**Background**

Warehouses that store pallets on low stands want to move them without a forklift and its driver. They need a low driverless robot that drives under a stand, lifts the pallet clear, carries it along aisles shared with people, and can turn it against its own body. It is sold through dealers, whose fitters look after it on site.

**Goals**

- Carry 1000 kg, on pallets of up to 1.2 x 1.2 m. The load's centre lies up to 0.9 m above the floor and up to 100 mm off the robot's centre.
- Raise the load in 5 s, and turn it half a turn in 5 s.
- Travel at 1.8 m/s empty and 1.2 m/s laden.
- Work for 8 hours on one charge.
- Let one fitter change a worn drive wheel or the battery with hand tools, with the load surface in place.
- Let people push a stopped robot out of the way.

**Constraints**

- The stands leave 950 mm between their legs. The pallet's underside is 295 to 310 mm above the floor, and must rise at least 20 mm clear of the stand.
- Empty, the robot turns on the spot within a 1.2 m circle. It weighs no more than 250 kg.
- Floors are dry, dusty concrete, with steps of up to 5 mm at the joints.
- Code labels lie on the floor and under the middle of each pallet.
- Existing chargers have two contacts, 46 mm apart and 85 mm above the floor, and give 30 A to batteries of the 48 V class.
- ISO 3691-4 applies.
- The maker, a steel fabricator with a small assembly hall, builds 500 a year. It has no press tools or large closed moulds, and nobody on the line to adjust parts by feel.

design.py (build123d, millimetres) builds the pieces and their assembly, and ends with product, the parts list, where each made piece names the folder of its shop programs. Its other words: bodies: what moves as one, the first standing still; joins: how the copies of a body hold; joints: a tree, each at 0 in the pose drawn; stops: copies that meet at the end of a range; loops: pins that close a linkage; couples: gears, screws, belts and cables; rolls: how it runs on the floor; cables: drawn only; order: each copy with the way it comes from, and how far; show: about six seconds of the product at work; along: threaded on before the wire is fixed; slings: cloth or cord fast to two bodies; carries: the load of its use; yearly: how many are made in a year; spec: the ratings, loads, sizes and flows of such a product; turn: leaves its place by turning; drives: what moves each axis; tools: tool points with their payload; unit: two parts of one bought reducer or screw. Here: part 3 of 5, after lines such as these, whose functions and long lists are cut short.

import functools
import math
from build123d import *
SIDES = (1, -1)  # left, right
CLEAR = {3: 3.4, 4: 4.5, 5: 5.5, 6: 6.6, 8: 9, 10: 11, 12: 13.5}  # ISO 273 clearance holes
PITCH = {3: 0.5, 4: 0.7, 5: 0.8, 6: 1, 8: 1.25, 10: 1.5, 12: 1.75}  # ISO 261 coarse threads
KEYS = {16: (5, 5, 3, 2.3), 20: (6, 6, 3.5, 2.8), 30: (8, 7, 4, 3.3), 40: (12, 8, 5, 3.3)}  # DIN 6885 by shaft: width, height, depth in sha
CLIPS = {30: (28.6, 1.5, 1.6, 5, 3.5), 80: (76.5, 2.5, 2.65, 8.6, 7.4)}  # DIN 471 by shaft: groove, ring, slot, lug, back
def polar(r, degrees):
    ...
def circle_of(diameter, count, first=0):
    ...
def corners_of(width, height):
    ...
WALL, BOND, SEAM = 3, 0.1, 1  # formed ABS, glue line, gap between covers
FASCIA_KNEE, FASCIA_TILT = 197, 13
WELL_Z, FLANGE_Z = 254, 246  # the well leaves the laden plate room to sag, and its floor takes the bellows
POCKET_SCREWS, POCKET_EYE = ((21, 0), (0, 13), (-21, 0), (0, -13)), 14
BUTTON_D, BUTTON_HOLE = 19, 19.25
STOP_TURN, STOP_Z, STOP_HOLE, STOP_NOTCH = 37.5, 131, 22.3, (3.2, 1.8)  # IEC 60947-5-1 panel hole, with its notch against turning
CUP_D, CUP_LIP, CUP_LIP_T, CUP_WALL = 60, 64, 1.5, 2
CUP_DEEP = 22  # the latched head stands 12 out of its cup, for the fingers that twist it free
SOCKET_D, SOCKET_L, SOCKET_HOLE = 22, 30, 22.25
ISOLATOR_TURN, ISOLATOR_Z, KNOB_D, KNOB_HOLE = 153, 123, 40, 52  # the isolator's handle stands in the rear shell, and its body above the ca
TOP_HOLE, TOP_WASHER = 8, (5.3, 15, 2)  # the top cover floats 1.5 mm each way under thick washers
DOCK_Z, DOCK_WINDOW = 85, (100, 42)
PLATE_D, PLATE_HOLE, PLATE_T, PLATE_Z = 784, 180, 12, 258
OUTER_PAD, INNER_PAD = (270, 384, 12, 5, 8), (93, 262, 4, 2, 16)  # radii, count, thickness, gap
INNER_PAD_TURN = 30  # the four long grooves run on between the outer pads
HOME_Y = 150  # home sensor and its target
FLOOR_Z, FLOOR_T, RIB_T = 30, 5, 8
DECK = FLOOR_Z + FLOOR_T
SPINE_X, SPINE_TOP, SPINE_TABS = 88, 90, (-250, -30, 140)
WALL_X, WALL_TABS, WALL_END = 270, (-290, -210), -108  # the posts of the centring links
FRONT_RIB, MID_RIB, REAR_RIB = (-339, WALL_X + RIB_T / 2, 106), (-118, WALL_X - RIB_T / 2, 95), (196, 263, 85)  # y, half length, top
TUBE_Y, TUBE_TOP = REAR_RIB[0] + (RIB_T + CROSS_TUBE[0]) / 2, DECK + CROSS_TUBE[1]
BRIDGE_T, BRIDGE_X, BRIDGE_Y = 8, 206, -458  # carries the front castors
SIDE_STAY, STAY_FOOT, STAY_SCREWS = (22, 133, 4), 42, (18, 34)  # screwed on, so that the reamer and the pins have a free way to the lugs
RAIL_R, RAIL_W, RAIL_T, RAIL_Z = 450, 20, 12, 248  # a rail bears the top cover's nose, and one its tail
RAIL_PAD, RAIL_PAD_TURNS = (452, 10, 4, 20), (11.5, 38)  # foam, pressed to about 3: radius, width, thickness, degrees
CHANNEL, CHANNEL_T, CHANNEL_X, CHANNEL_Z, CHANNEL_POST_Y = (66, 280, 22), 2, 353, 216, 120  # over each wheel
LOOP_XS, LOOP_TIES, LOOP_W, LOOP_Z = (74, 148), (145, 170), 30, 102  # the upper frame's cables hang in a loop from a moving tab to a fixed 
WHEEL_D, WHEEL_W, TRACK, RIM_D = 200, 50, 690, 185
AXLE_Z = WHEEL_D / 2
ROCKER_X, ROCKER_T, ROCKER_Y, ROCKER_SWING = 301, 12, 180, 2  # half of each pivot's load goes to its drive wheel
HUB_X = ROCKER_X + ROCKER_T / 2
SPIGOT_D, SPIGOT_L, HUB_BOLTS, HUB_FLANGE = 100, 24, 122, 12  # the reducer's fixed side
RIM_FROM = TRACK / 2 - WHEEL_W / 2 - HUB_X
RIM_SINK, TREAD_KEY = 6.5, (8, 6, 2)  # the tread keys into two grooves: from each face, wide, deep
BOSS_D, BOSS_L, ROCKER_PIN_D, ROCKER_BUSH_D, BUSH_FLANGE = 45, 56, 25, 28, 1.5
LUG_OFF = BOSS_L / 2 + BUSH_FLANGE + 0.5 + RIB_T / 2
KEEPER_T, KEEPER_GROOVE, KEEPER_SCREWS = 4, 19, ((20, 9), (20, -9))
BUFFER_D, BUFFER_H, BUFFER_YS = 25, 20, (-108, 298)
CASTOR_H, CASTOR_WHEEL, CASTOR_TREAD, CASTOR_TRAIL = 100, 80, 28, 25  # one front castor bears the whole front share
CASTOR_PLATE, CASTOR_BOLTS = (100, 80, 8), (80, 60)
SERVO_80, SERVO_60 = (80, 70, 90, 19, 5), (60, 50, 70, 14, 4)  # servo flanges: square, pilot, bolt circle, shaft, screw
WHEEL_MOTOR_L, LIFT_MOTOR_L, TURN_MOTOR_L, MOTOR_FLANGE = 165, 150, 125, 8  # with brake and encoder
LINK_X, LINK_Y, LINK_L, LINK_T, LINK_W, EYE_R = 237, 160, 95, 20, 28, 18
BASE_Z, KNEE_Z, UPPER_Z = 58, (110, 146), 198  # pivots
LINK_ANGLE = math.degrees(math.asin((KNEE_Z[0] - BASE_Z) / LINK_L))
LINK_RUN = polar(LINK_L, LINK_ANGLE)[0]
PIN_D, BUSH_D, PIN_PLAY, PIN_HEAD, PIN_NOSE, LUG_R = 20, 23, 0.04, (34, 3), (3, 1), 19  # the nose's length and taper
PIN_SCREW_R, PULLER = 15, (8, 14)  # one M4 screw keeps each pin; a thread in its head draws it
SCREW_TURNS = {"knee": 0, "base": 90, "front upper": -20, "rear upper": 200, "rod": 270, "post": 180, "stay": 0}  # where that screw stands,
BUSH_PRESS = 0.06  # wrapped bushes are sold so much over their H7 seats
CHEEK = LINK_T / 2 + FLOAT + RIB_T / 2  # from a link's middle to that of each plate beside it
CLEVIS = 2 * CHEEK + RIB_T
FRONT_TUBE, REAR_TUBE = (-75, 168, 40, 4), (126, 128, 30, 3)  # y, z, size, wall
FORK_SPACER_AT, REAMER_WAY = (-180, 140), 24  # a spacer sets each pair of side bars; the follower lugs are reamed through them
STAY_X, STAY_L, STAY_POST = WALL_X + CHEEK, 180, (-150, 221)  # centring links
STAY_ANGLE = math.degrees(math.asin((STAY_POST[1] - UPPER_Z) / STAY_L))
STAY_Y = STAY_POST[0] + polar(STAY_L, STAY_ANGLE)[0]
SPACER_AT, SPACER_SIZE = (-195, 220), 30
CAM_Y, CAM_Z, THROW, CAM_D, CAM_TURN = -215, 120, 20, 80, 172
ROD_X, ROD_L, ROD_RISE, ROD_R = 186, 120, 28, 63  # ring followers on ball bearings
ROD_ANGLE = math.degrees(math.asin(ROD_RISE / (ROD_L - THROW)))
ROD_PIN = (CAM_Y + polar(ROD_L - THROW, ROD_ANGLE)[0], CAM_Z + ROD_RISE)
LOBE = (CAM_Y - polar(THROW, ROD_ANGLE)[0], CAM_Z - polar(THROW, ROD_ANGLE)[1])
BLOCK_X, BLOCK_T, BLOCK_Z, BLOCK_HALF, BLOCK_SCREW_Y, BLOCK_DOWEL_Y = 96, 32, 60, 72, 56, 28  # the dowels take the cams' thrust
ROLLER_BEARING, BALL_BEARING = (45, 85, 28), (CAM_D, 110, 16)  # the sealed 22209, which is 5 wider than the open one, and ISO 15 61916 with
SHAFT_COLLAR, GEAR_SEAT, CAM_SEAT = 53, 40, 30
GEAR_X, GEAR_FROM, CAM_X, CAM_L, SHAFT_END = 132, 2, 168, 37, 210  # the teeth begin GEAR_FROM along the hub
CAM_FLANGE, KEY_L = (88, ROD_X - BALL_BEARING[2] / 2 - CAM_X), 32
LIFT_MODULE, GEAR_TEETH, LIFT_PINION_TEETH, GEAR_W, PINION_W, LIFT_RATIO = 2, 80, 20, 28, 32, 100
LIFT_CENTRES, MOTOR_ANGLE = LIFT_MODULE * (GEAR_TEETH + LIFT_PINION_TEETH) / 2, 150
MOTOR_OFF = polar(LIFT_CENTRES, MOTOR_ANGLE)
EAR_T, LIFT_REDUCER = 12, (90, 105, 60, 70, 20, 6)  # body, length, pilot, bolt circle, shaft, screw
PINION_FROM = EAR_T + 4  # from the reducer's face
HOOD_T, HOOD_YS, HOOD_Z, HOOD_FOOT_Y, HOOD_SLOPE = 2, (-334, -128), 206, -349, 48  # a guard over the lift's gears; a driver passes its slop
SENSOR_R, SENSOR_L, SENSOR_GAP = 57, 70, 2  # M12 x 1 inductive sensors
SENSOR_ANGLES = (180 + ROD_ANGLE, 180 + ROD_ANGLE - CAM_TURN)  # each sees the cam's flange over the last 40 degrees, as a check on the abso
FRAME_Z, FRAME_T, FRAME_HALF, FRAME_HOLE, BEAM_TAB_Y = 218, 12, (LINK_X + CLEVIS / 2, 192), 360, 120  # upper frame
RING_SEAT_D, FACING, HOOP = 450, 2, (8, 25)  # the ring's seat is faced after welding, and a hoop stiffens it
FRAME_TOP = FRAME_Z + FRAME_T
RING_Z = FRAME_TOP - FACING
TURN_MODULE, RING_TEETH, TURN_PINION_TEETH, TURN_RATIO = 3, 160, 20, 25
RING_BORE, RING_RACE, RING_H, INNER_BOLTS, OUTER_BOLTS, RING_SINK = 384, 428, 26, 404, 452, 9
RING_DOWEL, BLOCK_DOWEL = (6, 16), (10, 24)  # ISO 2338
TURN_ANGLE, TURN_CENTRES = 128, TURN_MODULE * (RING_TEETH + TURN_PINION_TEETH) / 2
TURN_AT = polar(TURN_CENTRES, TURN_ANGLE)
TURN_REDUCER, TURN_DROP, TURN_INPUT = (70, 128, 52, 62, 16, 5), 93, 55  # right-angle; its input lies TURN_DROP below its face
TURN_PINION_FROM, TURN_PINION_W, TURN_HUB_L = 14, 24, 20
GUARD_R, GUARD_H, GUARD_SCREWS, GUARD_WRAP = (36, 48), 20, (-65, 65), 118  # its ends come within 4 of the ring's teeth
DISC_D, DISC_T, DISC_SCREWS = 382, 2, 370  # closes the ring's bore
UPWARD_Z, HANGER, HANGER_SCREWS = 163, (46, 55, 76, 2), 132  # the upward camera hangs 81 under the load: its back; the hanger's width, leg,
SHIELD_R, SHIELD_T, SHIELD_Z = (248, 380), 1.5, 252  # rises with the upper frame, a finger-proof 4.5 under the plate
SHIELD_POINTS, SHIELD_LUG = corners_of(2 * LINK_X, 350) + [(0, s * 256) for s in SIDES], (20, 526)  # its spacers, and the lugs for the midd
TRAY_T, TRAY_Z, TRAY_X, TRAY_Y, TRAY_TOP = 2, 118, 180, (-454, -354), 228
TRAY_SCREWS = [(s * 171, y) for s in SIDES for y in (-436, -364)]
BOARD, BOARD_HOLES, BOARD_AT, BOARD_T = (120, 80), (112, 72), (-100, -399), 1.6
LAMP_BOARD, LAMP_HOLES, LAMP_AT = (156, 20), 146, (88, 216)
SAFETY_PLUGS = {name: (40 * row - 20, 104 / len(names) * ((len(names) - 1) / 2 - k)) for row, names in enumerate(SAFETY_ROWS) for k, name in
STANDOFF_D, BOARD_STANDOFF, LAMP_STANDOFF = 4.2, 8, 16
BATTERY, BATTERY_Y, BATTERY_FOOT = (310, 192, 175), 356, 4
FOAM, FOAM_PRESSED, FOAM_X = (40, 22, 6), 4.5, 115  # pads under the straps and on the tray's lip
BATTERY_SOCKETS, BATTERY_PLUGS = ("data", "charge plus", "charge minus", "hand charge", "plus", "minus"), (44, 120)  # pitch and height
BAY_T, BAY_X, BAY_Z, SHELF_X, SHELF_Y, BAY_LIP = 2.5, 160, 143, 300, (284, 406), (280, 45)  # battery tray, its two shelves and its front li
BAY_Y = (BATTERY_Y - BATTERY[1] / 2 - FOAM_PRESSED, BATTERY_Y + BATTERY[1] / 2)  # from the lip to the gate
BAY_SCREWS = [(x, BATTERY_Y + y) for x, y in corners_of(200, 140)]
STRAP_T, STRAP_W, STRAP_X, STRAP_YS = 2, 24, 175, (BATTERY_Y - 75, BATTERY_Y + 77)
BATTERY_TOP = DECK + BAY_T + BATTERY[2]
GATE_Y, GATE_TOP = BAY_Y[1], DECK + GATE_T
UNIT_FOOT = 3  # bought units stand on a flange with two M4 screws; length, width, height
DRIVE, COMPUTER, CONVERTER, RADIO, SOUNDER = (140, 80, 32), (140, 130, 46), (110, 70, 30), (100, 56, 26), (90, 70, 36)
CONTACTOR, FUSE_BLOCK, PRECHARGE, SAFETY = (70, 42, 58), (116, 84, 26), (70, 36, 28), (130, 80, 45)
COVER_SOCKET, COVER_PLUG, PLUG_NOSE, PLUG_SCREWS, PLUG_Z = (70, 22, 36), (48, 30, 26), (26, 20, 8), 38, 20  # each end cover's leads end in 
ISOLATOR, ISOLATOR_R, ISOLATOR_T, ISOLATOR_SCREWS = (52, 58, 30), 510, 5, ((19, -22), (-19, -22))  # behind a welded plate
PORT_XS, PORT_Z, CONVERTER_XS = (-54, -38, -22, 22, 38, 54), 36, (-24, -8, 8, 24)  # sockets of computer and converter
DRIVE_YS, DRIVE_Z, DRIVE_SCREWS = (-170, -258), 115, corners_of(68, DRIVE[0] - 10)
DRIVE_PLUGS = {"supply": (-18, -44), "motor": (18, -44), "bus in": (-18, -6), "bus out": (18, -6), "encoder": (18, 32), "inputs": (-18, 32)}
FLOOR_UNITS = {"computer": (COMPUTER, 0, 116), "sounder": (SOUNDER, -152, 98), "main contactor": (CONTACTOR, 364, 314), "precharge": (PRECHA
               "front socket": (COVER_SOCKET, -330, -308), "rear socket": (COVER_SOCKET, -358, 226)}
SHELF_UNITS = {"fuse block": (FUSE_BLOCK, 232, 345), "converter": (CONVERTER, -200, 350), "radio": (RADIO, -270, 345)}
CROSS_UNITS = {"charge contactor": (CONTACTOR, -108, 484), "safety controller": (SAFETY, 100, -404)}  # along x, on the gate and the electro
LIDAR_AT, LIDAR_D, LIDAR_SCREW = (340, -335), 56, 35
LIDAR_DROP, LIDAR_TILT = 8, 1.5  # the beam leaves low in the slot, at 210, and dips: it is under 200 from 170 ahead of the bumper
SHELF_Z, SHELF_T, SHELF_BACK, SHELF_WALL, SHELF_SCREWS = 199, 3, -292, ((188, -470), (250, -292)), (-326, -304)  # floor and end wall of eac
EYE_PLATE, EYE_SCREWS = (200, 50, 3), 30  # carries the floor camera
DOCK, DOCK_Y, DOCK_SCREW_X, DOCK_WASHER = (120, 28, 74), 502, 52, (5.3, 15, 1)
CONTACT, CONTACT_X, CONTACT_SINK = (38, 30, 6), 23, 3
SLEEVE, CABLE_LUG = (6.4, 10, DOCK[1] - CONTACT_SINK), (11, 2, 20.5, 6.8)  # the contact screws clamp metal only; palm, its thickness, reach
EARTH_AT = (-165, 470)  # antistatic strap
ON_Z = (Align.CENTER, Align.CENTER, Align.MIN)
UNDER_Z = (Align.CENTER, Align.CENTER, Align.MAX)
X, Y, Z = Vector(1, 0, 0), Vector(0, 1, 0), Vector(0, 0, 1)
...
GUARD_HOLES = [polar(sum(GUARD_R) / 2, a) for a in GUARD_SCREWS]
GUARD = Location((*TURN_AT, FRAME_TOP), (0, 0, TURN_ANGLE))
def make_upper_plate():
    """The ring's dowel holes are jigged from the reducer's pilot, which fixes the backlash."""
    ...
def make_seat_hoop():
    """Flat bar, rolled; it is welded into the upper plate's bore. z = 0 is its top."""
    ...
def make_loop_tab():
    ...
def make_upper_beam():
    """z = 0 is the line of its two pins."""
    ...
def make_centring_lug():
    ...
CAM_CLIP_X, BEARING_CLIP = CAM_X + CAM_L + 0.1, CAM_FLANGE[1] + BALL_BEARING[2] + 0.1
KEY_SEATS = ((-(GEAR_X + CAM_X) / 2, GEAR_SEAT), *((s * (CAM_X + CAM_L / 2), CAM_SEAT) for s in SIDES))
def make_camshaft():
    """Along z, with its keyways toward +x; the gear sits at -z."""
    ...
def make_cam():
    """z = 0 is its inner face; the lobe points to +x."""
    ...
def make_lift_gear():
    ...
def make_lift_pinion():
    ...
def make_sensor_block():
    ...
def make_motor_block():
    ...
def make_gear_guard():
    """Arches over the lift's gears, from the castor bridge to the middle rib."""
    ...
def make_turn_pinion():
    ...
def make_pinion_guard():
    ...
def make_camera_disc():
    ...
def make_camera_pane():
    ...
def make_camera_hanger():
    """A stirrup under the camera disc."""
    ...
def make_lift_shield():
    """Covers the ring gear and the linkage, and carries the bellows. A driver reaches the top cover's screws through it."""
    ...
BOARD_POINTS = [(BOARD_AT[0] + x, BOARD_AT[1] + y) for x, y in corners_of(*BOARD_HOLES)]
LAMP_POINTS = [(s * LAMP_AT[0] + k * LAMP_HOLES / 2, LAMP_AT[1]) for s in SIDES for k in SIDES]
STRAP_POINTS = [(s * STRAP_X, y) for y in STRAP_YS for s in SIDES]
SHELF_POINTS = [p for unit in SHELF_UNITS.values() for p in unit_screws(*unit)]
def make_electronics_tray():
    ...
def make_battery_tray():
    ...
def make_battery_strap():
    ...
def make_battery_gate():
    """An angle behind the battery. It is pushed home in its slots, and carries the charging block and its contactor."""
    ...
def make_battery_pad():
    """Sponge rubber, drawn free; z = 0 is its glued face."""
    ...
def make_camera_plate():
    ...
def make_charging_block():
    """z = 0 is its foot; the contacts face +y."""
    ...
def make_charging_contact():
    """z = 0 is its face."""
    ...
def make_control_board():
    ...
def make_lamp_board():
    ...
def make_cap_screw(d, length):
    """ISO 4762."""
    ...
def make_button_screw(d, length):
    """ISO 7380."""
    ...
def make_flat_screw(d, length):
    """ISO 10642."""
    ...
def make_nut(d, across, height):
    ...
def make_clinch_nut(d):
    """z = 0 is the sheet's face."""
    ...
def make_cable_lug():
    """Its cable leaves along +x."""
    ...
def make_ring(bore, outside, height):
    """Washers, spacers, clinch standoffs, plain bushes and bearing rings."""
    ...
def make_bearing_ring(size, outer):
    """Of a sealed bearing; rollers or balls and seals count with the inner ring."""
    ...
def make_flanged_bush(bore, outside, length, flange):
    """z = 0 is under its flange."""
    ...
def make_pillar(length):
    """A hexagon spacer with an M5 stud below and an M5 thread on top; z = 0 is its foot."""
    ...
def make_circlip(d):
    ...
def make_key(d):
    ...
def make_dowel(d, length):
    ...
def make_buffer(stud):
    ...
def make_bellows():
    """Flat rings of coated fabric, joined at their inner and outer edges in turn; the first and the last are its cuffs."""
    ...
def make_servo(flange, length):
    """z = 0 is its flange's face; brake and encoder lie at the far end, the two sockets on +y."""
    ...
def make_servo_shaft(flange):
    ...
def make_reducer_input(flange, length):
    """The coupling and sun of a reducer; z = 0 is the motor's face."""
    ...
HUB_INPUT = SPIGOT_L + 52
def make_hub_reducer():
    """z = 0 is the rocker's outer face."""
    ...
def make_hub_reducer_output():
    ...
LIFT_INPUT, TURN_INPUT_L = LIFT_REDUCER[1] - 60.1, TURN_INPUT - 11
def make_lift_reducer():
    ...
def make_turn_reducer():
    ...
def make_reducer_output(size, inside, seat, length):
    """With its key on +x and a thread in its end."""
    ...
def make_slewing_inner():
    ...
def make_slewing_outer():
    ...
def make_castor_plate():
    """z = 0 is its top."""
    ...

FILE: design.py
def make_castor_fork():
    """Trails toward -y; one web runs down between the twin wheels."""
    axle = CASTOR_WHEEL / 2 - CASTOR_H
    with BuildPart() as fork:
        turned((32.05, -11), (36, -11), (36, -19.5), (0, -19.5), (0, -17.05), (32.05, -17.05))
        with BuildSketch(Plane.YZ):
            outline((-34, -19), (30, -19), (-CASTOR_TRAIL + 12, axle - 15, 10), (-CASTOR_TRAIL - 15, axle - 15, 12))
            holes(15.1, [(-CASTOR_TRAIL, axle)])
        extrude(amount=4.8, both=True)
    return fork.part


def make_castor_wheels():
    """Two polyurethane wheels on one axle, along z."""
    with BuildPart() as wheels:
        with BuildSketch(Plane.XZ):
            r, face = CASTOR_WHEEL / 2 - 0.01, 5 + CASTOR_TREAD
            half = [(7.5, 5), (r, 5, 3), (r, face, 3), (r - 10, face), (r - 12, face - 3), (10, face - 3), (10, face), (0, face)]
            outline(*half, *((c[0], -c[1], *c[2:]) for c in half[::-1]))
        revolve(axis=Axis.Z)
    return wheels.part


# ---------------------------------------------------------------- bought electrics

def unit(size, screws=None):
    """A case on a flange with screw holes, long in y."""
    length, width, height = size
    with BuildPart(mode=Mode.PRIVATE) as case:
        with BuildSketch():
            RectangleRounded(width, length, 4)
            holes(CLEAR[4], screws or unit_screws(size, 0, 0))
        extrude(amount=UNIT_FOOT)
        with BuildSketch():
            RectangleRounded(width, length - 22, 4)
        extrude(amount=height)
    return case.part


def sockets(top, *rows):
    """Plugs on a unit: x, y, width, length, height."""
    for x, y, *size in rows:
        with Locations((x, y, top)):
            Box(*size, align=ON_Z)


def fins(size, count):
    with Locations((0, 0, size[2])), GridLocations(size[1] / (count + 1), 0, count, 1):
        Box(size[1] / count / 2, size[0], 12, mode=Mode.SUBTRACT)


def make_servo_drive():
    with BuildPart() as drive:
        add(unit(DRIVE, DRIVE_SCREWS))
        sockets(DRIVE[2], *((*p, 26, 14, 10) for p in DRIVE_PLUGS.values()))
    return drive.part


def make_computer():
    with BuildPart() as computer:
        add(unit(COMPUTER))
        fins(COMPUTER, 12)
        with Locations(*((x, 0, PORT_Z) for x in PORT_XS)), GridLocations(0, COMPUTER[0] - 22, 1, 2):
            Box(14, 4, 13)
    return computer.part


def make_converter():
    with BuildPart() as converter:
        add(unit(CONVERTER))
        fins(CONVERTER, 8)
        sockets(CONVERTER[2] - 6, *((x, -30, 14, 12, 14) for x in CONVERTER_XS))
    return converter.part


def make_radio():
    with BuildPart() as radio:
        add(unit(RADIO))
        with Locations((0, 0, RADIO[2])), GridLocations(0, 56, 1, 2):
            Cone(6, 4, 70, align=ON_Z)
        sockets(RADIO[2], (0, 0, 16, 14, 8))
    return radio.part


def make_sounder():
    with BuildPart() as sounder:
        add(unit(SOUNDER))
        with Locations((0, 0, SOUNDER[2])):
            Cone(10, 29, 9, align=UNDER_Z, mode=Mode.SUBTRACT)
    return sounder.part


def make_contactor():
    with BuildPart() as contactor:
        with BuildSketch():
            SlotOverall(CONTACTOR[0], 24, rotation=90)
            holes(CLEAR[4], unit_screws(CONTACTOR, 0, 0))
        extrude(amount=UNIT_FOOT)
        Cylinder(CONTACTOR[1] / 2, CONTACTOR[2], align=ON_Z)
        with Locations((0, 0, CONTACTOR[2])):
            Box(36, 2, 14, align=ON_Z)
            with GridLocations(0, 22, 1, 2):
                Cylinder(5, 12, align=ON_Z)
    return contactor.part


def make_fuse_block():
    with BuildPart() as block:
        add(unit(FUSE_BLOCK))
        with Locations((0, 0, FUSE_BLOCK[2])):
            with GridLocations(30, 14, 2, 4):
                Box(19, 5, 12, align=ON_Z)
            with GridLocations(50, 74, 2, 2):
                Cylinder(5, 12, align=ON_Z)
        with Locations((FUSE_BLOCK[1] / 2, 0, 16)), GridLocations(0, 16, 1, 5):
            Box(8, 14, 14)
    return block.part


def make_precharge_module():
    with BuildPart() as module:
        add(unit(PRECHARGE))
        sockets(PRECHARGE[2], *((0, 16 * k, 14, 10, 8) for k in (-1, 0, 1)))
    return module.part


def make_safety_controller():
    with BuildPart() as controller:
        add(unit(SAFETY))
        sockets(SAFETY[2], *((*p, 26, 10, 8) for p in SAFETY_PLUGS.values()))
    return controller.part


SOCKET_FACE = at((-COVER_SOCKET[1] / 2, 0, PLUG_Z), -X, -Y)


def make_cover_socket():
    """Its mouth looks toward -x, and its cables leave on top."""
    with BuildPart() as housing:
        add(unit(COVER_SOCKET))
        with BuildSketch(Plane(SOCKET_FACE)):
            RectangleRounded(PLUG_NOSE[0] + 0.4, PLUG_NOSE[1] + 0.4, 3)
        extrude(amount=-PLUG_NOSE[2] - 0.5, mode=Mode.SUBTRACT)
        with Locations(*(SOCKET_FACE * Pos(p) for p in circle_of(PLUG_SCREWS, 2))):
            Hole(3 / 2, 8)
    return housing.part


def make_cover_plug():
    """z = 0 is its mating face; the leads enter one end of its hood."""
    with BuildPart() as hood:
        with BuildSketch():
            RectangleRounded(*COVER_PLUG[:2], 4)
            holes(CLEAR[3], circle_of(PLUG_SCREWS, 2))
        extrude(amount=COVER_PLUG[2])
        with BuildSketch():
            RectangleRounded(*PLUG_NOSE[:2], 3)
        extrude(amount=-PLUG_NOSE[2])
        chamfer(hood.edges().group_by(Axis.Z)[0], 1)
    return hood.part

def make_isolator():
    """z = 0 is its face, behind the plate; its two studs stand on top."""
    width, height, deep = ISOLATOR
    with BuildPart() as isolator:
        with BuildSketch():
            RectangleRounded(width, height, 4)
        extrude(amount=-deep)
        Cylinder(KNOB_D / 2, 10, align=ON_Z)
        Box(10, KNOB_D - 4, 28, align=ON_Z)
        with Locations((0, height / 2, -deep / 2)), GridLocations(width / 2, 0, 2, 1):
            Cylinder(6, 8, rotation=(90, 0, 0))
        with Locations(*ISOLATOR_SCREWS):
            Hole(5 / 2, 9)
    return isolator.part


def make_charge_socket():
    """z = 0 is the panel's face; its cap is on."""
    r = SOCKET_D / 2
    with BuildPart() as inlet:
        turned((0, -SOCKET_L), (r - 2, -SOCKET_L), (r - 2, -14), (r, -14), (r, 0), (r + 3, 0), (r + 3, 2), (r + 1, 2), (r + 1, 7), (r, 8), (0, 8))
    return inlet.part


def make_battery():
    """On two runners, with its sockets in the rear face."""
    width, length, height = BATTERY
    with BuildPart() as battery:
        with BuildSketch(Plane.XY.offset(BATTERY_FOOT)):
            RectangleRounded(width, length, 10)
        extrude(amount=height - BATTERY_FOOT)
        fillet(battery.edges().group_by(Axis.Z)[-1], 3)
        with GridLocations(width - 50, 0, 2, 1):
            Box(30, length - 20, BATTERY_FOOT, align=ON_Z)
        with Locations((0, length / 2, BATTERY_PLUGS[1])), GridLocations(BATTERY_PLUGS[0], 0, len(BATTERY_SOCKETS), 1):
            Cylinder(10, 20, rotation=(90, 0, 0))
        with Locations((0, 0, height)), GridLocations(170, 0, 2, 1):
            Box(30, 100, 30, mode=Mode.SUBTRACT)  # grips
    return battery.part


def make_lidar():
    """z = 0 is its shoulder; the scanning head stands above it."""
    with BuildPart() as lidar:
        with BuildSketch():
            RectangleRounded(62, 62, 10, rotation=45)
        extrude(amount=-44)
        Cylinder(LIDAR_D / 2, 8, align=ON_Z)
        Cone(LIDAR_D / 2 - 3, LIDAR_D / 2, 30, align=ON_Z)
        with Locations((0, 0, 30)):
            Cylinder(LIDAR_D / 2, 5, align=ON_Z)
        with Locations((0, 14, -44)):
            Cylinder(7, 12, align=UNDER_Z)
        with Locations(*circle_of(2 * LIDAR_SCREW, 2)):
            Hole(3 / 2, 8)
    return lidar.part


def make_depth_camera():
    """z = 0 is its face, behind the pocket."""
    with BuildPart() as camera:
        with BuildSketch():
            RectangleRounded(56, 38, 5)
        extrude(amount=-26)
        Cylinder(POCKET_EYE / 2 - 0.5, WALL, align=ON_Z)
        with Locations(*POCKET_SCREWS):
            Hole(3 / 2, 8)
    return camera.part


def make_code_camera():
    """z = 0 is its back."""
    with BuildPart() as camera:
        with BuildSketch():
            RectangleRounded(46, 46, 5)
        extrude(amount=24)
        Cylinder(11, 31, align=ON_Z)
        with Locations((0, 0, 31)):
            Hole(8, 2)
        with Locations((0, -23, 12)):
            Cylinder(6, 16, rotation=(90, 0, 0))
        with Locations(*circle_of(EYE_SCREWS, 2)):
            Hole(4 / 2, 9)
    return camera.part


def make_proximity_sensor():
    """z = 0 is its sensing face."""
    with BuildPart() as sensor:
        Cylinder(6, SENSOR_L - 5, align=UNDER_Z)
        Cylinder(5, SENSOR_L, align=UNDER_Z)
    return sensor.part


def make_push_button():
    """z = 0 is the panel's face."""
    with BuildPart() as button:
        turned((0, -28), (7, -28), (7, -22), (BUTTON_D / 2, -22), (BUTTON_D / 2, 0), (11, 0), (11, 1), (10, 2), (7.5, 2), (7.5, 1), (7, 1), (7, 2), (0, 2))
    return button.part


def make_stop_body():
    """A 22 mm stop button; z = 0 is the panel's face."""
    with BuildPart() as body:
        turned((0, -13), (11, -13), (11, 0), (14.75, 0), (14.75, 10), (13.75, 11), (9.1, 11), (9.1, 5), (0, 5))
        Box(STOP_HOLE / 2 + STOP_NOTCH[1] - 0.3, STOP_NOTCH[0] - 0.3, CUP_WALL - 0.2, align=(Align.MIN, Align.CENTER, Align.MAX))
    return body.part


def make_stop_head():
    with BuildPart() as head:
        with BuildSketch(Plane.XZ):
            outline((0, 10), (9, 10), (9, 20), (20, 20, 1.5), (20, 39, 4), (13, 39), (13, 38), (11.5, 38), (11.5, 39), (0, 39))
        revolve(axis=Axis.Z)
    return head.part


def make_stop_nut():
    with BuildPart() as nut:
        with BuildSketch(Plane.XY.offset(-CUP_WALL)):
            Circle(29 / 2)
            holes(2.9, circle_of(29, 12))
            holes(22, [(0, 0)])
        extrude(amount=-6)
    return nut.part


def make_stop_contacts():
    with BuildPart() as contacts:
        with BuildSketch(Plane.XY.offset(-13)):
            RectangleRounded(29.5, 29.5, 2)
        extrude(amount=-6)
        with Locations((0, 0, -19)), GridLocations(10, 0, 2, 1):
            Box(9.7, 38, 28, align=UNDER_Z)
    return contacts.part


def make_earth_strap():
    """z = 0 is the floor plate's underside; its tail trails on the ground."""
    with BuildPart() as strap:
        with BuildSketch(Plane.YZ):
            add(bent(2, 3, (-10, -1), (12, -1), (28, 1 - FLOOR_Z), (42, 1 - FLOOR_Z)))
        extrude(amount=10, both=True)
        Hole(CLEAR[5] / 2)
    return strap.part


# ---------------------------------------------------------------- places

def across(x, y, z, way=1, turn=0):
    """A place on an axis across the robot: z points along way * x, and x lies so many degrees up from +y."""
    return at((x, y, z), way * X, (0, *polar(1, turn)))


def copies(piece, places):
    return [place * piece for place in places]


def pairs(x, y=0, z=0):
    return [Pos(s * x, y, z) for s in SIDES]


def on(places, points, z=0, way=1):
    """The same points on each of these places, looking up or down its z."""
    return [place * at((*p, z), way * Z) for place in places for p in points]


HERE, MIDDLE = [Location()], [(0, 0)]
HUBS = [across(s * HUB_X, 0, AXLE_Z, s) for s in SIDES]
WHEEL_MOTORS = [hub * Pos(0, 0, -SPIGOT_L) * Rot(Z=90) for hub in HUBS]
RIMS = [hub * Pos(0, 0, RIM_FROM) for hub in HUBS]
ROCKER_PINS = [across(s * (ROCKER_X + LUG_OFF + RIB_T / 2), ROCKER_Y, AXLE_Z, s) for s in SIDES]
SEATS = [Pos(x, y, CASTOR_H) * Rot(Z=0 if x > 0 else 180) for x, y in REAR_CASTORS]
CASTORS = FRONT_CASTORS + REAR_CASTORS
CASTOR_PLATES = [Pos(x, y, CASTOR_H) for x, y in CASTORS]

LOBE_TURN = 180 + ROD_ANGLE
CAMSHAFT = across(0, CAM_Y, CAM_Z, 1, LOBE_TURN)
CAMS = [across(s * CAM_X, CAM_Y, CAM_Z, s, LOBE_TURN) for s in SIDES]
BEARINGS = [across(s * BLOCK_X, CAM_Y, CAM_Z, s) for s in SIDES]
LIFT_AXIS = (EAR_T - BLOCK_X - BLOCK_T, CAM_Y + MOTOR_OFF[0], CAM_Z + MOTOR_OFF[1])
LIFT_GEARBOX = across(*LIFT_AXIS, -1, MOTOR_ANGLE)
LIFT_MOTOR = LIFT_GEARBOX * Pos(0, 0, -LIFT_REDUCER[1]) * Rot(Z=-90)
LIFT_OUTPUT = across(*LIFT_AXIS, -1, meshing(MOTOR_ANGLE, LOBE_TURN, GEAR_TEETH, LIFT_PINION_TEETH))
END_SENSORS = [across(CAM_X - SENSOR_GAP, CAM_Y + y, CAM_Z + z) for y, z in (polar(SENSOR_R, a) for a in SENSOR_ANGLES)]
CORNERS = [(s * LINK_X, k * LINK_Y) for s in SIDES for k in (-1, 1)]
BASE_PIVOTS, UPPER_PIVOTS = ([(x, y, z) for x, y in CORNERS] for z in (BASE_Z, UPPER_Z))
LOW_KNEES, HIGH_KNEES = ([(x, y - LINK_RUN, z) for x, y in CORNERS] for z in KNEE_Z)
ROD_PIVOTS, POST_PIVOTS, STAY_PIVOTS = ([(s * x, *p) for s in SIDES] for x, p in ((ROD_X, ROD_PIN), (STAY_X, STAY_POST), (STAY_X, (STAY_Y, UPPER_Z))))
PIVOTS = LOW_KNEES + HIGH_KNEES + BASE_PIVOTS + UPPER_PIVOTS + ROD_PIVOTS + POST_PIVOTS + STAY_PIVOTS
PIN_KINDS = ["knee"] * 8 + ["base"] * 4 + ["front upper", "rear upper"] * 2 + ["rod"] * 2 + ["post"] * 2 + ["stay"] * 2
FLOATING = LOW_KNEES[2:] + HIGH_KNEES[2:] + ROD_PIVOTS + STAY_PIVOTS
GUIDED = [p for p in PIVOTS if p not in FLOATING]
HEADS_INBOARD = BASE_PIVOTS[1::2] + LOW_KNEES[1::2] + HIGH_KNEES[1::2] + UPPER_PIVOTS[::2] + ROD_PIVOTS  # each head is on the side where a hand and a driver get in
PIN_WAYS = [math.copysign(1, p[0]) * (-1 if p in HEADS_INBOARD else 1) for p in PIVOTS]
PINS = [across(x + way * CLEVIS / 2, y, z, way, SCREW_TURNS[kind]) for (x, y, z), way, kind in zip(PIVOTS, PIN_WAYS, PIN_KINDS)]
CAM_BEARINGS = on(CAMS, [(THROW, 0)], CAM_FLANGE[1])

TURN_GEARBOX = Pos(*TURN_AT, FRAME_Z)
TURN_MOTOR = TURN_GEARBOX * at((TURN_INPUT, 0, -TURN_DROP), -X, -Y)
TURN_OUTPUT = TURN_GEARBOX * Rot(Z=meshing(TURN_ANGLE, 0, RING_TEETH, TURN_PINION_TEETH))
PLATE_TOP, DISC_TOP, HOME_Z = PLATE_Z + PLATE_T, RING_Z + DISC_T, PLATE_Z - 6 - SENSOR_GAP

DRIVES = [at((s * (WALL_X + RIB_T / 2), y, DRIVE_Z), s * X, s * Y) for s in SIDES for y in DRIVE_YS]
UNITS = {name: Pos(x, y, z) for units, z in ((FLOOR_UNITS, DECK), (SHELF_UNITS, BAY_Z)) for name, (size, x, y) in units.items()}
UNITS |= {name: Pos(x, y, z) * Rot(Z=90) for (name, (size, x, y)), z in zip(CROSS_UNITS.items(), (GATE_TOP, TRAY_Z + TRAY_T))}
ISOLATOR_FACE = on_bow(ISOLATOR_TURN, ISOLATOR_Z, ISOLATOR_R - ISOLATOR_T)
STRAP_PADS = [at((s * FOAM_X, y, BATTERY_TOP + FOAM_PRESSED), -Z) for y in STRAP_YS for s in SIDES]
LIP_PADS = [at((s * FOAM_X, BAY_Y[0], DECK + BAY_LIP[1] - 14), Y) for s in SIDES]
BOARD_Z, LAMP_Y = TRAY_Z + BOARD_STANDOFF, TRAY_Y[0] + TRAY_T - LAMP_STANDOFF
BUTTONS = [RECESS, RELEASE, RESET]
CUPS = [*STOP_PLACES, REAR_STOP]
STOPS = [place * Pos(0, 0, CUP_LIP_T - CUP_DEEP) for place in CUPS]
COVER_PLUGS = [UNITS[f"{end} socket"] * SOCKET_FACE for end in ("front", "rear")]
PILLAR_L = (RAIL_Z - CASTOR_H - BRIDGE_T, RAIL_Z - BAY_Z)
LIDARS = [LIDAR_SHELF * place for place in pairs(*LIDAR_AT, -LIDAR_DROP)]
CODE_CAMERAS = [at((0, 0, SPINE_TOP), -Z, -X), Pos(0, 0, UPWARD_Z) * Rot(Z=180)]
CONTACT_Y = DOCK_Y + DOCK[1] / 2 - CONTACT_SINK + CONTACT[2]
CONTACTS = [at((s * CONTACT_X, CONTACT_Y, DOCK_Z), Y) for s in SIDES]
CABLE_LUGS = [at((s * CONTACT_X, DOCK_Y - DOCK[1] / 2, DOCK_Z), -Y, Z) for s in SIDES]

if __name__ == "__main__":
    assembly = Compound(children=[
        # chassis
        Pos(0, 0, FLOOR_Z) * make_floor(),  # Floor-1
        *copies(make_spine(), pairs(SPINE_X)),  # Spine
        Pos(0, FRONT_RIB[0], 0) * make_front_rib(),  # Front rib-1
        Pos(0, MID_RIB[0], 0) * make_middle_rib(),  # Middle rib-1
        Pos(0, REAR_RIB[0], 0) * make_rear_rib(),  # Rear rib-1
        Pos(0, TUBE_Y, (DECK + TUBE_TOP) / 2) * make_cross_tube(),  # Cross tube-1
        *copies(make_post_plate(), pairs(WALL_X)),  # Post plate
        *copies(make_post_spacer(), pairs(STAY_X, *SPACER_AT) + pairs(LINK_X, *FORK_SPACER_AT)),  # Post spacer
        *copies(make_post_cheek(), pairs(STAY_X + CHEEK)),  # Post cheek
        *copies(make_front_lug(), [Pos(x, -LINK_Y, BASE_Z) for x in CHEEKS]),  # Front lug
        *copies(make_rear_lug(), [Pos(x, LINK_Y, BASE_Z) for x in CHEEKS]),  # Rear lug
        *copies(make_rocker_lug(), [Pos(s * (ROCKER_X + k * LUG_OFF), ROCKER_Y, AXLE_Z) for s in SIDES for k in SIDES]),  # Rocker lug
        Location() * make_castor_bridge(),  # Castor bridge-1
        Location() * make_bridge_web(),  # Bridge web-1
        *copies(make_bearing_pad(), pairs(BLOCK_MID, CAM_Y, BLOCK_Z)),  # Bearing pad
        *copies(make_cover_tab(), COVER_TABS),  # Cover tab
        *copies(make_cover_post(), on(HERE, POST_POINTS, FLOOR_Z)),  # Cover post
        *copies(make_channel_post(), on(HERE, CHANNEL_POINTS, FLOOR_Z)),  # Channel post
        *copies(make_rail_post(), on(HERE, RAIL_POSTS, FLOOR_Z)),  # Rail post
        ISOLATOR_PLATE * make_isolator_plate(),  # Isolator plate-1
        *copies(make_buffer(6), [Pos(s * ROCKER_X, y, DECK) for s in SIDES for y in BUFFER_YS]),  # Rocker buffer
        *copies(make_buffer(5), pairs(LINK_X - CHEEK, MID_RIB[0], MID_RIB[2])),  # Rest pad
        # rockers, wheels and castors
        *copies(make_rocker_arm(), pairs(ROCKER_X)),  # Rocker arm
        *copies(make_rocker_boss(), [across(s * ROCKER_X, ROCKER_Y, AXLE_Z) for s in SIDES]),  # Rocker boss
        *copies(make_castor_seat(), SEATS),  # Castor seat
        *copies(make_seat_gusset(), on(SEATS, [(0, s * GUSSET_Y) for s in SIDES], SEAT_T)),  # Seat gusset
        *copies(make_flanged_bush(ROCKER_PIN_D, ROCKER_BUSH_D, 20, 35), [across(s * ROCKER_X + k * BOSS_L / 2, ROCKER_Y, AXLE_Z, k) for s in SIDES for k in SIDES]),  # Rocker bush
        *copies(make_rocker_pin(), ROCKER_PINS),  # Rocker pin
        *copies(make_keeper(), ROCKER_PINS),  # Keeper
        *copies(make_cap_screw(6, 12), on(ROCKER_PINS, KEEPER_SCREWS, KEEPER_T)),  # Keeper screw
        *copies(make_hub_reducer(), HUBS),  # Hub reducer
        *copies(make_hub_reducer_output(), HUBS),  # Hub reducer output
        *copies(make_reducer_input(SERVO_80, HUB_INPUT), WHEEL_MOTORS),  # Hub reducer input
        *copies(make_cap_screw(8, 20), on(HUBS, HUB_SCREWS, -ROCKER_T, -1)),  # Hub screw
        *copies(make_servo(SERVO_80, WHEEL_MOTOR_L), WHEEL_MOTORS),  # Wheel motor
        *copies(make_servo_shaft(SERVO_80), WHEEL_MOTORS),  # Wheel motor shaft
        *copies(make_cap_screw(5, 16), on([*WHEEL_MOTORS, LIFT_MOTOR], circle_of(SERVO_80[2], 4, 45), -MOTOR_FLANGE, -1)),  # Motor screw
        *copies(make_wheel_rim(), RIMS),  # Wheel rim
        *copies(make_tread(), RIMS),  # Tread
        *copies(make_cap_screw(6, 40), on(RIMS, RIM_SCREWS, WHEEL_W - RIM_SINK)),  # Rim screw
        *copies(make_castor_plate(), CASTOR_PLATES),  # Castor plate
        *copies(make_castor_fork(), CASTOR_PLATES),  # Castor fork
        *copies(make_castor_wheels(), [across(x, y - CASTOR_TRAIL, CASTOR_WHEEL / 2) for x, y in CASTORS]),  # Castor wheels
        *copies(make_cap_screw(8, 16), on(CASTOR_PLATES, corners_of(*CASTOR_BOLTS), -CASTOR_PLATE[2], -1)),  # Castor screw
        # lift drive
        Pos(BLOCK_MID, CAM_Y, CAM_Z) * make_sensor_block(),  # Sensor block-1
        Pos(-BLOCK_MID, CAM_Y, CAM_Z) * make_motor_block(),  # Motor block-1
        *copies(make_dowel(*BLOCK_DOWEL), on(pairs(BLOCK_MID, CAM_Y), BLOCK_DOWELS, BLOCK_Z - BLOCK_DOWEL[1] / 2)),  # Block dowel
        *copies(make_cap_screw(12, 40), on(pairs(BLOCK_MID, CAM_Y), [(0, s * BLOCK_SCREW_Y) for s in SIDES], DECK + 8, -1)),  # Block screw
        *copies(make_bearing_ring(ROLLER_BEARING, True), BEARINGS),  # Bearing outer ring
        *copies(make_bearing_ring(ROLLER_BEARING, False), BEARINGS),  # Bearing inner ring
        CAMSHAFT * make_camshaft(),  # Camshaft-1
        CAMSHAFT * at((GEAR_SEAT / 2 - KEYS[GEAR_SEAT][2], 0, KEY_SEATS[0][0]), X, Z) * make_key(GEAR_SEAT),  # Gear key-1
        *copies(make_key(CAM_SEAT), [CAMSHAFT * at((d / 2 - KEYS[d][2], 0, z), X, Z) for z, d in KEY_SEATS[1:]]),  # Cam key
        across(-GEAR_X, CAM_Y, CAM_Z, -1, LOBE_TURN) * make_lift_gear(),  # Lift gear-1
        *copies(make_cam(), CAMS),  # Cam
        *copies(make_circlip(CAM_SEAT), on(CAMS, MIDDLE, CAM_CLIP_X - CAM_X + 0.05)),  # Shaft circlip
        *copies(make_bearing_ring(BALL_BEARING, True), CAM_BEARINGS),  # Cam bearing outer ring
        *copies(make_bearing_ring(BALL_BEARING, False), CAM_BEARINGS),  # Cam bearing inner ring
        *copies(make_circlip(CAM_D), on(CAMS, [(THROW, 0)], BEARING_CLIP + 0.05)),  # Cam circlip
        *copies(make_cam_follower(), [place * Rot(X=ROD_ANGLE) for place in pairs(ROD_X, *LOBE)]),  # Cam follower
        LIFT_GEARBOX * make_lift_reducer(),  # Lift reducer-1
        LIFT_OUTPUT * make_reducer_output(LIFT_REDUCER, 59.9, PINION_FROM, PINION_W),  # Lift reducer output-1
        LIFT_MOTOR * make_reducer_input(SERVO_80, LIFT_INPUT),  # Lift reducer input-1
        *copies(make_button_screw(6, 20), on([LIFT_GEARBOX], circle_of(LIFT_REDUCER[3], 4, 45), EAR_T)),  # Lift reducer screw
        LIFT_MOTOR * make_servo(SERVO_80, LIFT_MOTOR_L),  # Lift motor-1
        LIFT_MOTOR * make_servo_shaft(SERVO_80),  # Lift motor shaft-1
        LIFT_OUTPUT * Pos(0, 0, PINION_FROM) * make_lift_pinion(),  # Lift pinion-1
        LIFT_OUTPUT * Pos(0, 0, PINION_FROM + PINION_W) * make_ring(6.4, 25, 1.5),  # Lift pinion washer-1
        LIFT_OUTPUT * Pos(0, 0, PINION_FROM + PINION_W + 1.5) * make_button_screw(6, 12),  # Lift pinion screw-1
        Pos(HOOD_X, 0, 0) * make_gear_guard(),  # Gear guard-1
        *copies(make_button_screw(4, 8), [Pos(x, y, z + HOOD_T) for x, y, z in HOOD_FEET]),  # Gear guard screw
        *copies(make_proximity_sensor(), [*END_SENSORS, Pos(0, HOME_Y, HOME_Z)]),  # Proximity sensor
        *copies(make_nut(12, 18, 6), on(END_SENSORS, MIDDLE, BLOCK_X + BLOCK_T + SENSOR_GAP - CAM_X) + [Pos(0, HOME_Y, z) for z in (DISC_TOP, RING_Z - 6)]),  # Sensor nut
        # linkage
        *copies(make_lift_link(), [Pos(p) * Rot(X=180 - LINK_ANGLE) for p in BASE_PIVOTS] + [Pos(p) * Rot(X=LINK_ANGLE) for p in HIGH_KNEES]),  # Lift link
        *copies(make_centring_link(), [Pos(p) * Rot(X=-STAY_ANGLE) for p in POST_PIVOTS]),  # Centring link
        *copies(make_ring(PIN_D, BUSH_D + BUSH_PRESS, LINK_T), [across(x - LINK_T / 2, y, z) for x, y, z in FLOATING]),  # Link bush
        *copies(make_flanged_bush(PIN_D, BUSH_D, LINK_T / 2, 30), [across(x + s * LINK_T / 2, y, z, s) for x, y, z in GUIDED for s in SIDES]),  # Guide bush
        *copies(make_link_pin(), PINS),  # Link pin
        *copies(make_button_screw(4, 10), on(PINS, [(PIN_SCREW_R, 0)], PIN_HEAD[1])),  # Pin screw
        *copies(make_side_bar(), [Pos(x, 0, 0) for x in CHEEKS]),  # Side bar
        Pos(0, *FRONT_TUBE[:2]) * make_front_tube(),  # Front tube-1
        Pos(0, *REAR_TUBE[:2]) * make_rear_tube(),  # Rear tube-1
        *copies(make_follower_lug(), [Pos(s * ROD_X + k * CHEEK, 0, 0) for s in SIDES for k in SIDES]),  # Follower lug
        Pos(0, 0, FRAME_Z) * make_upper_plate(),  # Upper plate-1
        Pos(0, 0, RING_Z - FACING) * make_seat_hoop(),  # Seat hoop-1
        Pos(LOOP_XS[0], REAR_RIB[0], 0) * make_loop_tab(),  # Loop tab-1
        *copies(make_upper_beam(), [Pos(x, 0, UPPER_Z) for x in CHEEKS]),  # Upper beam
        *copies(make_centring_lug(), [Pos(x, STAY_Y, UPPER_Z) for x in STAY_CHEEKS]),  # Centring lug
        # turntable
        TURN_GEARBOX * make_turn_reducer(),  # Turn reducer-1
        TURN_OUTPUT * make_reducer_output(TURN_REDUCER, TURN_DROP + 9.9, TURN_PINION_FROM, TURN_HUB_L),  # Turn reducer output-1
        TURN_MOTOR * make_reducer_input(SERVO_60, TURN_INPUT_L),  # Turn reducer input-1
        *copies(make_flat_screw(5, 20), on(HERE, TURN_SCREWS, FRAME_TOP)),  # Turn reducer screw
        TURN_MOTOR * make_servo(SERVO_60, TURN_MOTOR_L),  # Turn motor-1
        TURN_MOTOR * make_servo_shaft(SERVO_60),  # Turn motor shaft-1
        *copies(make_cap_screw(4, 16), on([TURN_MOTOR], circle_of(SERVO_60[2], 4, 45), -MOTOR_FLANGE, -1)),  # Turn motor screw
        TURN_OUTPUT * Pos(0, 0, TURN_PINION_FROM) * make_turn_pinion(),  # Turn pinion-1
        TURN_OUTPUT * Pos(0, 0, TURN_PINION_FROM + TURN_HUB_L) * make_ring(5.3, 20, 1.2),  # Turn pinion washer-1
        TURN_OUTPUT * Pos(0, 0, TURN_PINION_FROM + TURN_HUB_L + 1.2) * make_button_screw(5, 12),  # Turn pinion screw-1
        GUARD * make_pinion_guard(),  # Pinion guard-1
        *copies(make_cap_screw(4, 30), on([GUARD], GUARD_HOLES, GUARD_H)),  # Guard screw
        Pos(0, 0, RING_Z) * make_slewing_inner(),  # Slewing inner ring-1
        Pos(0, 0, RING_Z) * make_slewing_outer(),  # Slewing outer ring-1
        *copies(make_dowel(*RING_DOWEL), on(HERE, RING_DOWELS, RING_Z - RING_DOWEL[1] / 2)),  # Ring dowel

        *copies(make_cap_screw(8, 25), on(HERE, INNER_SCREWS, RING_Z + RING_H - RING_SINK)),  # Ring screw
        Pos(0, 0, RING_Z) * make_camera_disc(),  # Camera disc-1
        *copies(make_button_screw(4, 8), on(HERE, circle_of(DISC_SCREWS, 4) + circle_of(HANGER_SCREWS, 2), DISC_TOP) + on(HERE, circle_of(EYE_SCREWS, 2), UPWARD_Z - HANGER[3], -1)),  # Disc screw
        Pos(0, 0, DISC_TOP) * make_camera_pane(),  # Camera pane-1
        Location() * make_camera_hanger(),  # Camera hanger-1
        *copies(make_clinch_nut(4), on(HERE, circle_of(HANGER_SCREWS, 2), RING_Z - HANGER[3], -1)),  # Hanger nut
        *copies(make_ring(4.3, 8, SHIELD_Z - FRAME_TOP), on(HERE, SHIELD_POINTS, FRAME_TOP)),  # Shield spacer
        Pos(0, 0, SHIELD_Z) * make_lift_shield(),  # Lift shield-1
        *copies(make_button_screw(4, 30), on(HERE, SHIELD_POINTS, SHIELD_Z + SHIELD_T)),  # Shield screw
        Pos(0, 0, FLANGE_Z) * make_bellows(),  # Bellows-1
        Pos(0, 0, PLATE_Z) * make_load_plate(),  # Load plate-1
        *copies(make_flat_screw(8, 25), on(HERE, PLATE_SCREWS, PLATE_TOP)),  # Plate screw
        at((0, HOME_Y, PLATE_Z), -Z) * make_cap_screw(6, 10),  # Home target screw-1
        *copies(make_outer_pad(), [Pos(0, 0, PLATE_TOP) * Rot(Z=k * 360 / OUTER_PAD[2]) for k in range(OUTER_PAD[2])]),  # Outer pad
        *copies(make_inner_pad(), [Pos(0, 0, PLATE_TOP) * Rot(Z=INNER_PAD_TURN + k * 360 / INNER_PAD[2]) for k in range(INNER_PAD[2])]),  # Inner pad
        # electrics
        Location() * make_electronics_tray(),  # Electronics tray-1
        *copies(make_ring(4.3, 8, TRAY_Z - CASTOR_H - BRIDGE_T), on(HERE, TRAY_SCREWS, CASTOR_H + BRIDGE_T)),  # Tray spacer
        *copies(make_cap_screw(4, 20), on(HERE, TRAY_SCREWS, TRAY_Z + TRAY_T)),  # Tray screw
        *copies(make_ring(3, STANDOFF_D, BOARD_STANDOFF), on(HERE, BOARD_POINTS, TRAY_Z)),  # Board standoff
        *copies(make_ring(3, STANDOFF_D, LAMP_STANDOFF), [at((x, TRAY_Y[0] + TRAY_T, z), -Y) for x, z in LAMP_POINTS]),  # Lamp standoff
        Pos(*BOARD_AT, BOARD_Z) * make_control_board(),  # Control board-1
        UNITS["safety controller"] * make_safety_controller(),  # Safety controller-1
        *copies(make_lamp_board(), [at((s * LAMP_AT[0], LAMP_Y, LAMP_AT[1]), -Y) for s in SIDES]),  # Lamp board
        *copies(make_button_screw(3, 8), on(HERE, BOARD_POINTS, BOARD_Z + BOARD_T) + [at((x, LAMP_Y - BOARD_T, z), -Y) for x, z in LAMP_POINTS]),  # Board screw
        *copies(make_servo_drive(), DRIVES),  # Servo drive
        *copies(make_cap_screw(4, 10), on(DRIVES, DRIVE_SCREWS, UNIT_FOOT)),  # Drive screw
        UNITS["computer"] * make_computer(),  # Computer-1
        UNITS["converter"] * make_converter(),  # Converter-1
        UNITS["sounder"] * make_sounder(),  # Sounder-1
        UNITS["radio"] * make_radio(),  # Radio-1
        UNITS["main contactor"] * make_contactor(),  # Main contactor-1
        UNITS["precharge"] * make_precharge_module(),  # Precharge module-1
        UNITS["charge contactor"] * make_contactor(),  # Charge contactor-1
        UNITS["fuse block"] * make_fuse_block(),  # Fuse block-1
        UNITS["front socket"] * make_cover_socket(),  # Front socket-1
        UNITS["rear socket"] * make_cover_socket(),  # Rear socket-1
        COVER_PLUGS[0] * make_cover_plug(),  # Front plug-1
        COVER_PLUGS[1] * make_cover_plug(),  # Rear plug-1
        *copies(make_cap_screw(3, 30), on(COVER_PLUGS, circle_of(PLUG_SCREWS, 2), COVER_PLUG[2])),  # Plug screw
        ISOLATOR_FACE * make_isolator(),  # Isolator-1
        *copies(make_button_screw(5, 12), on([ISOLATOR_FACE], ISOLATOR_SCREWS, ISOLATOR_T)),  # Isolator screw
        *copies(make_cable_channel(), pairs(CHANNEL_X, 0, CHANNEL_Z)),  # Cable channel
        *copies(make_button_screw(5, 10), on(HERE, CHANNEL_POINTS, CHANNEL_Z + CHANNEL_T)),  # Channel screw
        *copies(make_cap_screw(4, 8), [place for name, (size, x, y) in (FLOOR_UNITS | SHELF_UNITS | CROSS_UNITS).items() for place in on([UNITS[name]], unit_screws(size, 0, 0), UNIT_FOOT)]),  # Unit screw
        Location() * make_battery_tray(),  # Battery tray-1
        *copies(make_clinch_nut(5), on(HERE, STRAP_POINTS + REAR_PILLARS, BAY_Z - BAY_T, -1)),  # Strap nut
        *copies(make_clinch_nut(4), on(HERE, SHELF_POINTS, BAY_Z - BAY_T, -1) + on(HERE, cross_screws("safety controller"), TRAY_Z, -1)),  # Shelf nut
        *copies(make_button_screw(5, 8), on(HERE, BAY_SCREWS, DECK + BAY_T)),  # Battery tray screw
        Pos(0, BATTERY_Y, DECK + BAY_T) * make_battery(),  # Battery-1
        *copies(make_battery_strap(), [Pos(0, y, 0) for y in STRAP_YS]),  # Battery strap
        *copies(make_cap_screw(5, 8), on(HERE, STRAP_POINTS, BAY_Z + STRAP_T)),  # Strap screw
        Location() * make_battery_gate(),  # Battery gate-1
        *copies(make_cap_screw(6, 12), on(HERE, GATE_POINTS, GATE_TOP)),  # Gate screw
        *copies(make_battery_pad(), STRAP_PADS + LIP_PADS),  # Battery pad
        Pos(0, DOCK_Y, GATE_TOP) * make_charging_block(),  # Charging block-1
        *copies(make_ring(*DOCK_WASHER), pairs(DOCK_SCREW_X, DOCK_Y, GATE_TOP + DOCK[2])),  # Charging block washer
        *copies(make_cap_screw(5, 80), pairs(DOCK_SCREW_X, DOCK_Y, GATE_TOP + DOCK[2] + DOCK_WASHER[2])),  # Charging block screw
        *copies(make_charging_contact(), CONTACTS),  # Charging contact
        *copies(make_flat_screw(6, 40), CONTACTS),  # Contact screw
        *copies(make_ring(*SLEEVE), on(CONTACTS, MIDDLE, -CONTACT[2], -1)),  # Contact sleeve
        *copies(make_cable_lug(), CABLE_LUGS),  # Cable lug
        *copies(make_nut(6, 10, 5.2), on(CABLE_LUGS, MIDDLE, CABLE_LUG[1])),  # Contact nut
        Pos(0, 0, SPINE_TOP) * make_camera_plate(),  # Camera plate-1
        *copies(make_cap_screw(5, 10), pairs(SPINE_X, 0, SPINE_TOP + EYE_PLATE[2])),  # Camera plate screw
        *copies(make_code_camera(), CODE_CAMERAS),  # Code camera
        *copies(make_button_screw(4, 10), on(HERE, circle_of(EYE_SCREWS, 2), SPINE_TOP + EYE_PLATE[2])),  # Floor camera screw
        LIDAR_SHELF * make_left_lidar_shelf(),  # Left lidar shelf-1
        LIDAR_SHELF * make_right_lidar_shelf(),  # Right lidar shelf-1
        *copies(make_button_screw(4, 10), on([LIDAR_SHELF], [(s * WALL_X, y) for s in SIDES for y in SHELF_SCREWS], SHELF_T)),  # Shelf screw
        *copies(make_lidar(), LIDARS),  # Lidar
        *copies(make_ring(3.2, 6, LIDAR_DROP), on(LIDARS, circle_of(2 * LIDAR_SCREW, 2))),  # Lidar spacer
        *copies(make_button_screw(3, 16), on(LIDARS, circle_of(2 * LIDAR_SCREW, 2), LIDAR_DROP + SHELF_T)),  # Lidar screw
        Pos(*EARTH_AT, FLOOR_Z) * make_earth_strap(),  # Earth strap-1
        at((*EARTH_AT, FLOOR_Z - 2), -Z) * make_button_screw(5, 8),  # Earth screw-1
        # covers and what they carry
        *copies(make_side_stay(), SIDE_STAYS),  # Side stay
        *copies(make_cap_screw(5, 10), on(HERE, STAY_POINTS, DECK + SIDE_STAY[2])),  # Stay screw
        *copies(make_pillar(PILLAR_L[0]), on(HERE, FRONT_PILLARS, RAIL_Z - PILLAR_L[0])),  # Front pillar
        *copies(make_pillar(PILLAR_L[1]), on(HERE, REAR_PILLARS, RAIL_Z - PILLAR_L[1])),  # Rear pillar
        *copies(make_cover_rail(), RAILS),  # Cover rail
        *copies(make_flat_screw(5, 20), on(RAILS, RAIL_HOLES, RAIL_T)),  # Rail screw
        *copies(make_rail_pad(), [rail * Pos(0, 0, RAIL_T) * Rot(Z=s * turn) for rail in RAILS for turn in RAIL_PAD_TURNS for s in SIDES]),  # Rail pad
        Location() * make_front_shell(),  # Front shell-1
        Location() * make_fascia(),  # Fascia-1
        *copies(make_light_lens(), [on_bow(s * LENS_TURN, LENS_Z, LENS_AT_R) * Rot(X=-FASCIA_TILT) for s in SIDES]),  # Light lens
        POCKET * Pos(0, 0, -WALL) * make_depth_camera(),  # Depth camera-1
        *copies(make_button_screw(3, 8), on([POCKET], POCKET_SCREWS)),  # Depth camera screw
        *copies(make_push_button(), BUTTONS),  # Push button
        *copies(make_nut(BUTTON_D, 22, 3), [place * Pos(0, 0, -t - 3) for place, t in zip(BUTTONS, (WALL, WALL + 0.15, WALL + 0.15))]),  # Push button nut
        SOCKET * make_charge_socket(),  # Charge socket-1
        SOCKET * Pos(0, 0, -WALL - 4.25) * make_nut(SOCKET_D, 26, 4),  # Charge socket nut-1
        *copies(make_stop_cup(), CUPS),  # Stop cup
        *copies(make_stop_body(), STOPS),  # Stop button
        *copies(make_stop_head(), STOPS),  # Stop button head
        *copies(make_stop_nut(), STOPS),  # Stop button nut
        *copies(make_stop_contacts(), STOPS),  # Stop button contacts
        Location() * make_rear_shell(),  # Rear shell-1
        Location() * make_rear_band(),  # Rear band-1
        *copies(make_bumper(), [Rot(Z=turn) for turn in (0, 180)]),  # Bumper edge
        Location() * make_left_panel(),  # Left panel-1
        Location() * make_left_band(),  # Left band-1
        Location() * make_right_panel(),  # Right panel-1
        Location() * make_right_band(),  # Right band-1
        *copies(make_button_screw(5, 8), FRONT_SCREWS + REAR_SCREWS + SIDE_SCREWS),  # Cover screw
        Location() * make_top_cover(),  # Top cover-1
        *copies(make_ring(*TOP_WASHER), on(HERE, TOP_SCREWS, FLANGE_Z)),  # Top cover washer
        *copies(make_button_screw(5, 12), on(HERE, TOP_SCREWS, FLANGE_Z + TOP_WASHER[2])),  # Top cover screw
    ])


# ---------------------------------------------------------------- product

def n(name, *numbers):
    """Copies by number."""
    return [f"{name}-{k}" for k in numbers or (1,)]


def every(name, count, lot=0):
    """So many copies in a row; lot 1 is the next so many."""
    return n(name, *range(lot * count + 1, (lot + 1) * count + 1))


def ones(*names):
    return [f"{name}-1" for name in names]


def made(material, finish, *names):
    return {name: {"folder": name.lower().replace(" ", "_"), "material": material, "finish": finish} for name in names}


def bought(what, finish, grams, material="steel", **more):
    return {"bought": what, "finish": finish, "grams": grams, "material": material, **more}


def standard(sizes):
    return {name: {"bought": size} for name, size in sizes.items()}


def threads(d, depth, places, male=False, pitch=None):
    """From each place, down its z."""
    return [{"male": male, "d": d, "pitch": pitch or PITCH[d], "from": list(p.position), "to": list((p * Pos(0, 0, -depth)).position)} for p in places]


def motor_threads(flange, place):
    return threads(flange[4], 12, on([place], circle_of(flange[2], 4, 45), 0, -1))


def output_threads(size):
    return threads(size[5], 12, on(HERE, circle_of(size[3], 4, 45)))


SILVER, GLOSS, FRAME, ZINC, CASE = "#c4c8ce paint", "#0c0d10 paint", "#2b2d31 paint", "zinc steel", "#17181b paint"
WHEEL_SERVO = "servo motor 48 V 1 kW 3000 rpm 3.2 N m, 80 flange, with 24 V brake and 17-bit multi-turn absolute encoder"
LIFT_SERVO = "servo motor 48 V 750 W 3000 rpm 2.4 N m, 80 flange, with 24 V brake and 17-bit multi-turn absolute encoder"
TURN_SERVO = "servo motor 48 V 400 W 3000 rpm 1.3 N m, 60 flange, with 24 V brake and 17-bit multi-turn absolute encoder"
HUB_GEARS = "planetary hub reducer 15:1, 150 N m, 8 kN wheel load, sealed"
LIFT_GEARS = "planetary reducer 100:1, size 90, 120 N m, 200 N m peak, 6 kN across its shaft on taper rollers, sealed"
TURN_GEARS = "right-angle planetary reducer 25:1, size 70, 40 N m, sealed"
SLEWING = "four-point ball slewing ring bearing 384 x 486 x 30, 160 teeth module 3, sealed, with two dowel holes"
ROLLERS = "sealed spherical roller bearing BS2-2209-2RS, 45 x 85 x 28"
BALLS = "sealed deep groove ball bearing 61916-2RS/C3, 80 x 110 x 16"
CASTOR = "twin-wheel swivel castor for guided vehicles, 80 x 28 cast polyurethane on ball bearings, 500 kg at 6 km/h, plate 100 x 80"
STOP = "emergency stop button 22 mm, 40 mm head, twist release, 2 NC"
BUTTON = "sealed stainless push button 19 mm, 2 NO, 60 V 1 A, with plug"
INLET = "two-pole charging socket 22 mm, 60 V 20 A, touch-proof, with cap"
COVER_POLES = {"Front": "17 signal poles and USB", "Rear": "17 signal poles and 2 poles 60 V 40 A"}
CIRCLIP = {d: f"shaft circlip DIN 471 {d} x {t}, groove {groove} x {slot}" for d, (groove, t, slot, _, _) in CLIPS.items()}

PIECES = {
    **made("mild steel S235", FRAME, "Castor bridge", "Cover post", "Channel post", "Rail post", "Side stay", "Seat hoop", "Battery tray", "Battery strap", "Battery gate", "Gear guard"),
    **made("structural steel S355", FRAME, "Floor", "Spine", "Front rib", "Middle rib", "Rear rib", "Post plate", "Post spacer", "Post cheek", "Front lug", "Rear lug", "Rocker lug",
           "Bridge web", "Bearing pad", "Cover tab", "Rocker arm", "Rocker boss", "Castor seat", "Seat gusset", "Side bar",
           "Front tube", "Rear tube", "Follower lug", "Upper plate", "Upper beam", "Centring lug", "Cross tube", "Isolator plate", "Loop tab"),
    **made("structural steel S355", ZINC, "Lift link", "Centring link", "Cam follower", "Keeper"),
    **made("case-hardening steel 16MnCr5", "steel", "Rocker pin", "Link pin", "Cam", "Lift gear", "Lift pinion", "Turn pinion"),
    **made("alloy steel 42CrMo4", "steel", "Camshaft"),
    **made("aluminium 6061-T6", "aluminium", "Wheel rim", "Sensor block", "Motor block", "Stop cup", "Cover rail"),
    **made("aluminium 6061-T6", "#232c3c paint", "Load plate"),
    **made("aluminium 5052-H32", "aluminium", "Electronics tray", "Camera plate", "Camera hanger", "Cable channel"),
    **made("aluminium 5052-H32", CASE, "Camera disc", "Lift shield", "Left lidar shelf", "Right lidar shelf"),
    **made("TPU", "#c9892b plastic", "Tread"),
    **made("rubber NBR", "#34425a rubber", "Outer pad", "Inner pad"),
    **made("foam", "black rubber", "Battery pad", "Rail pad"),
    **made("acetal (POM)", "black plastic", "Pinion guard", "Charging block"),
    **made("copper", "copper", "Charging contact"),
    **made("FR4", "green plastic", "Control board", "Lamp board"),
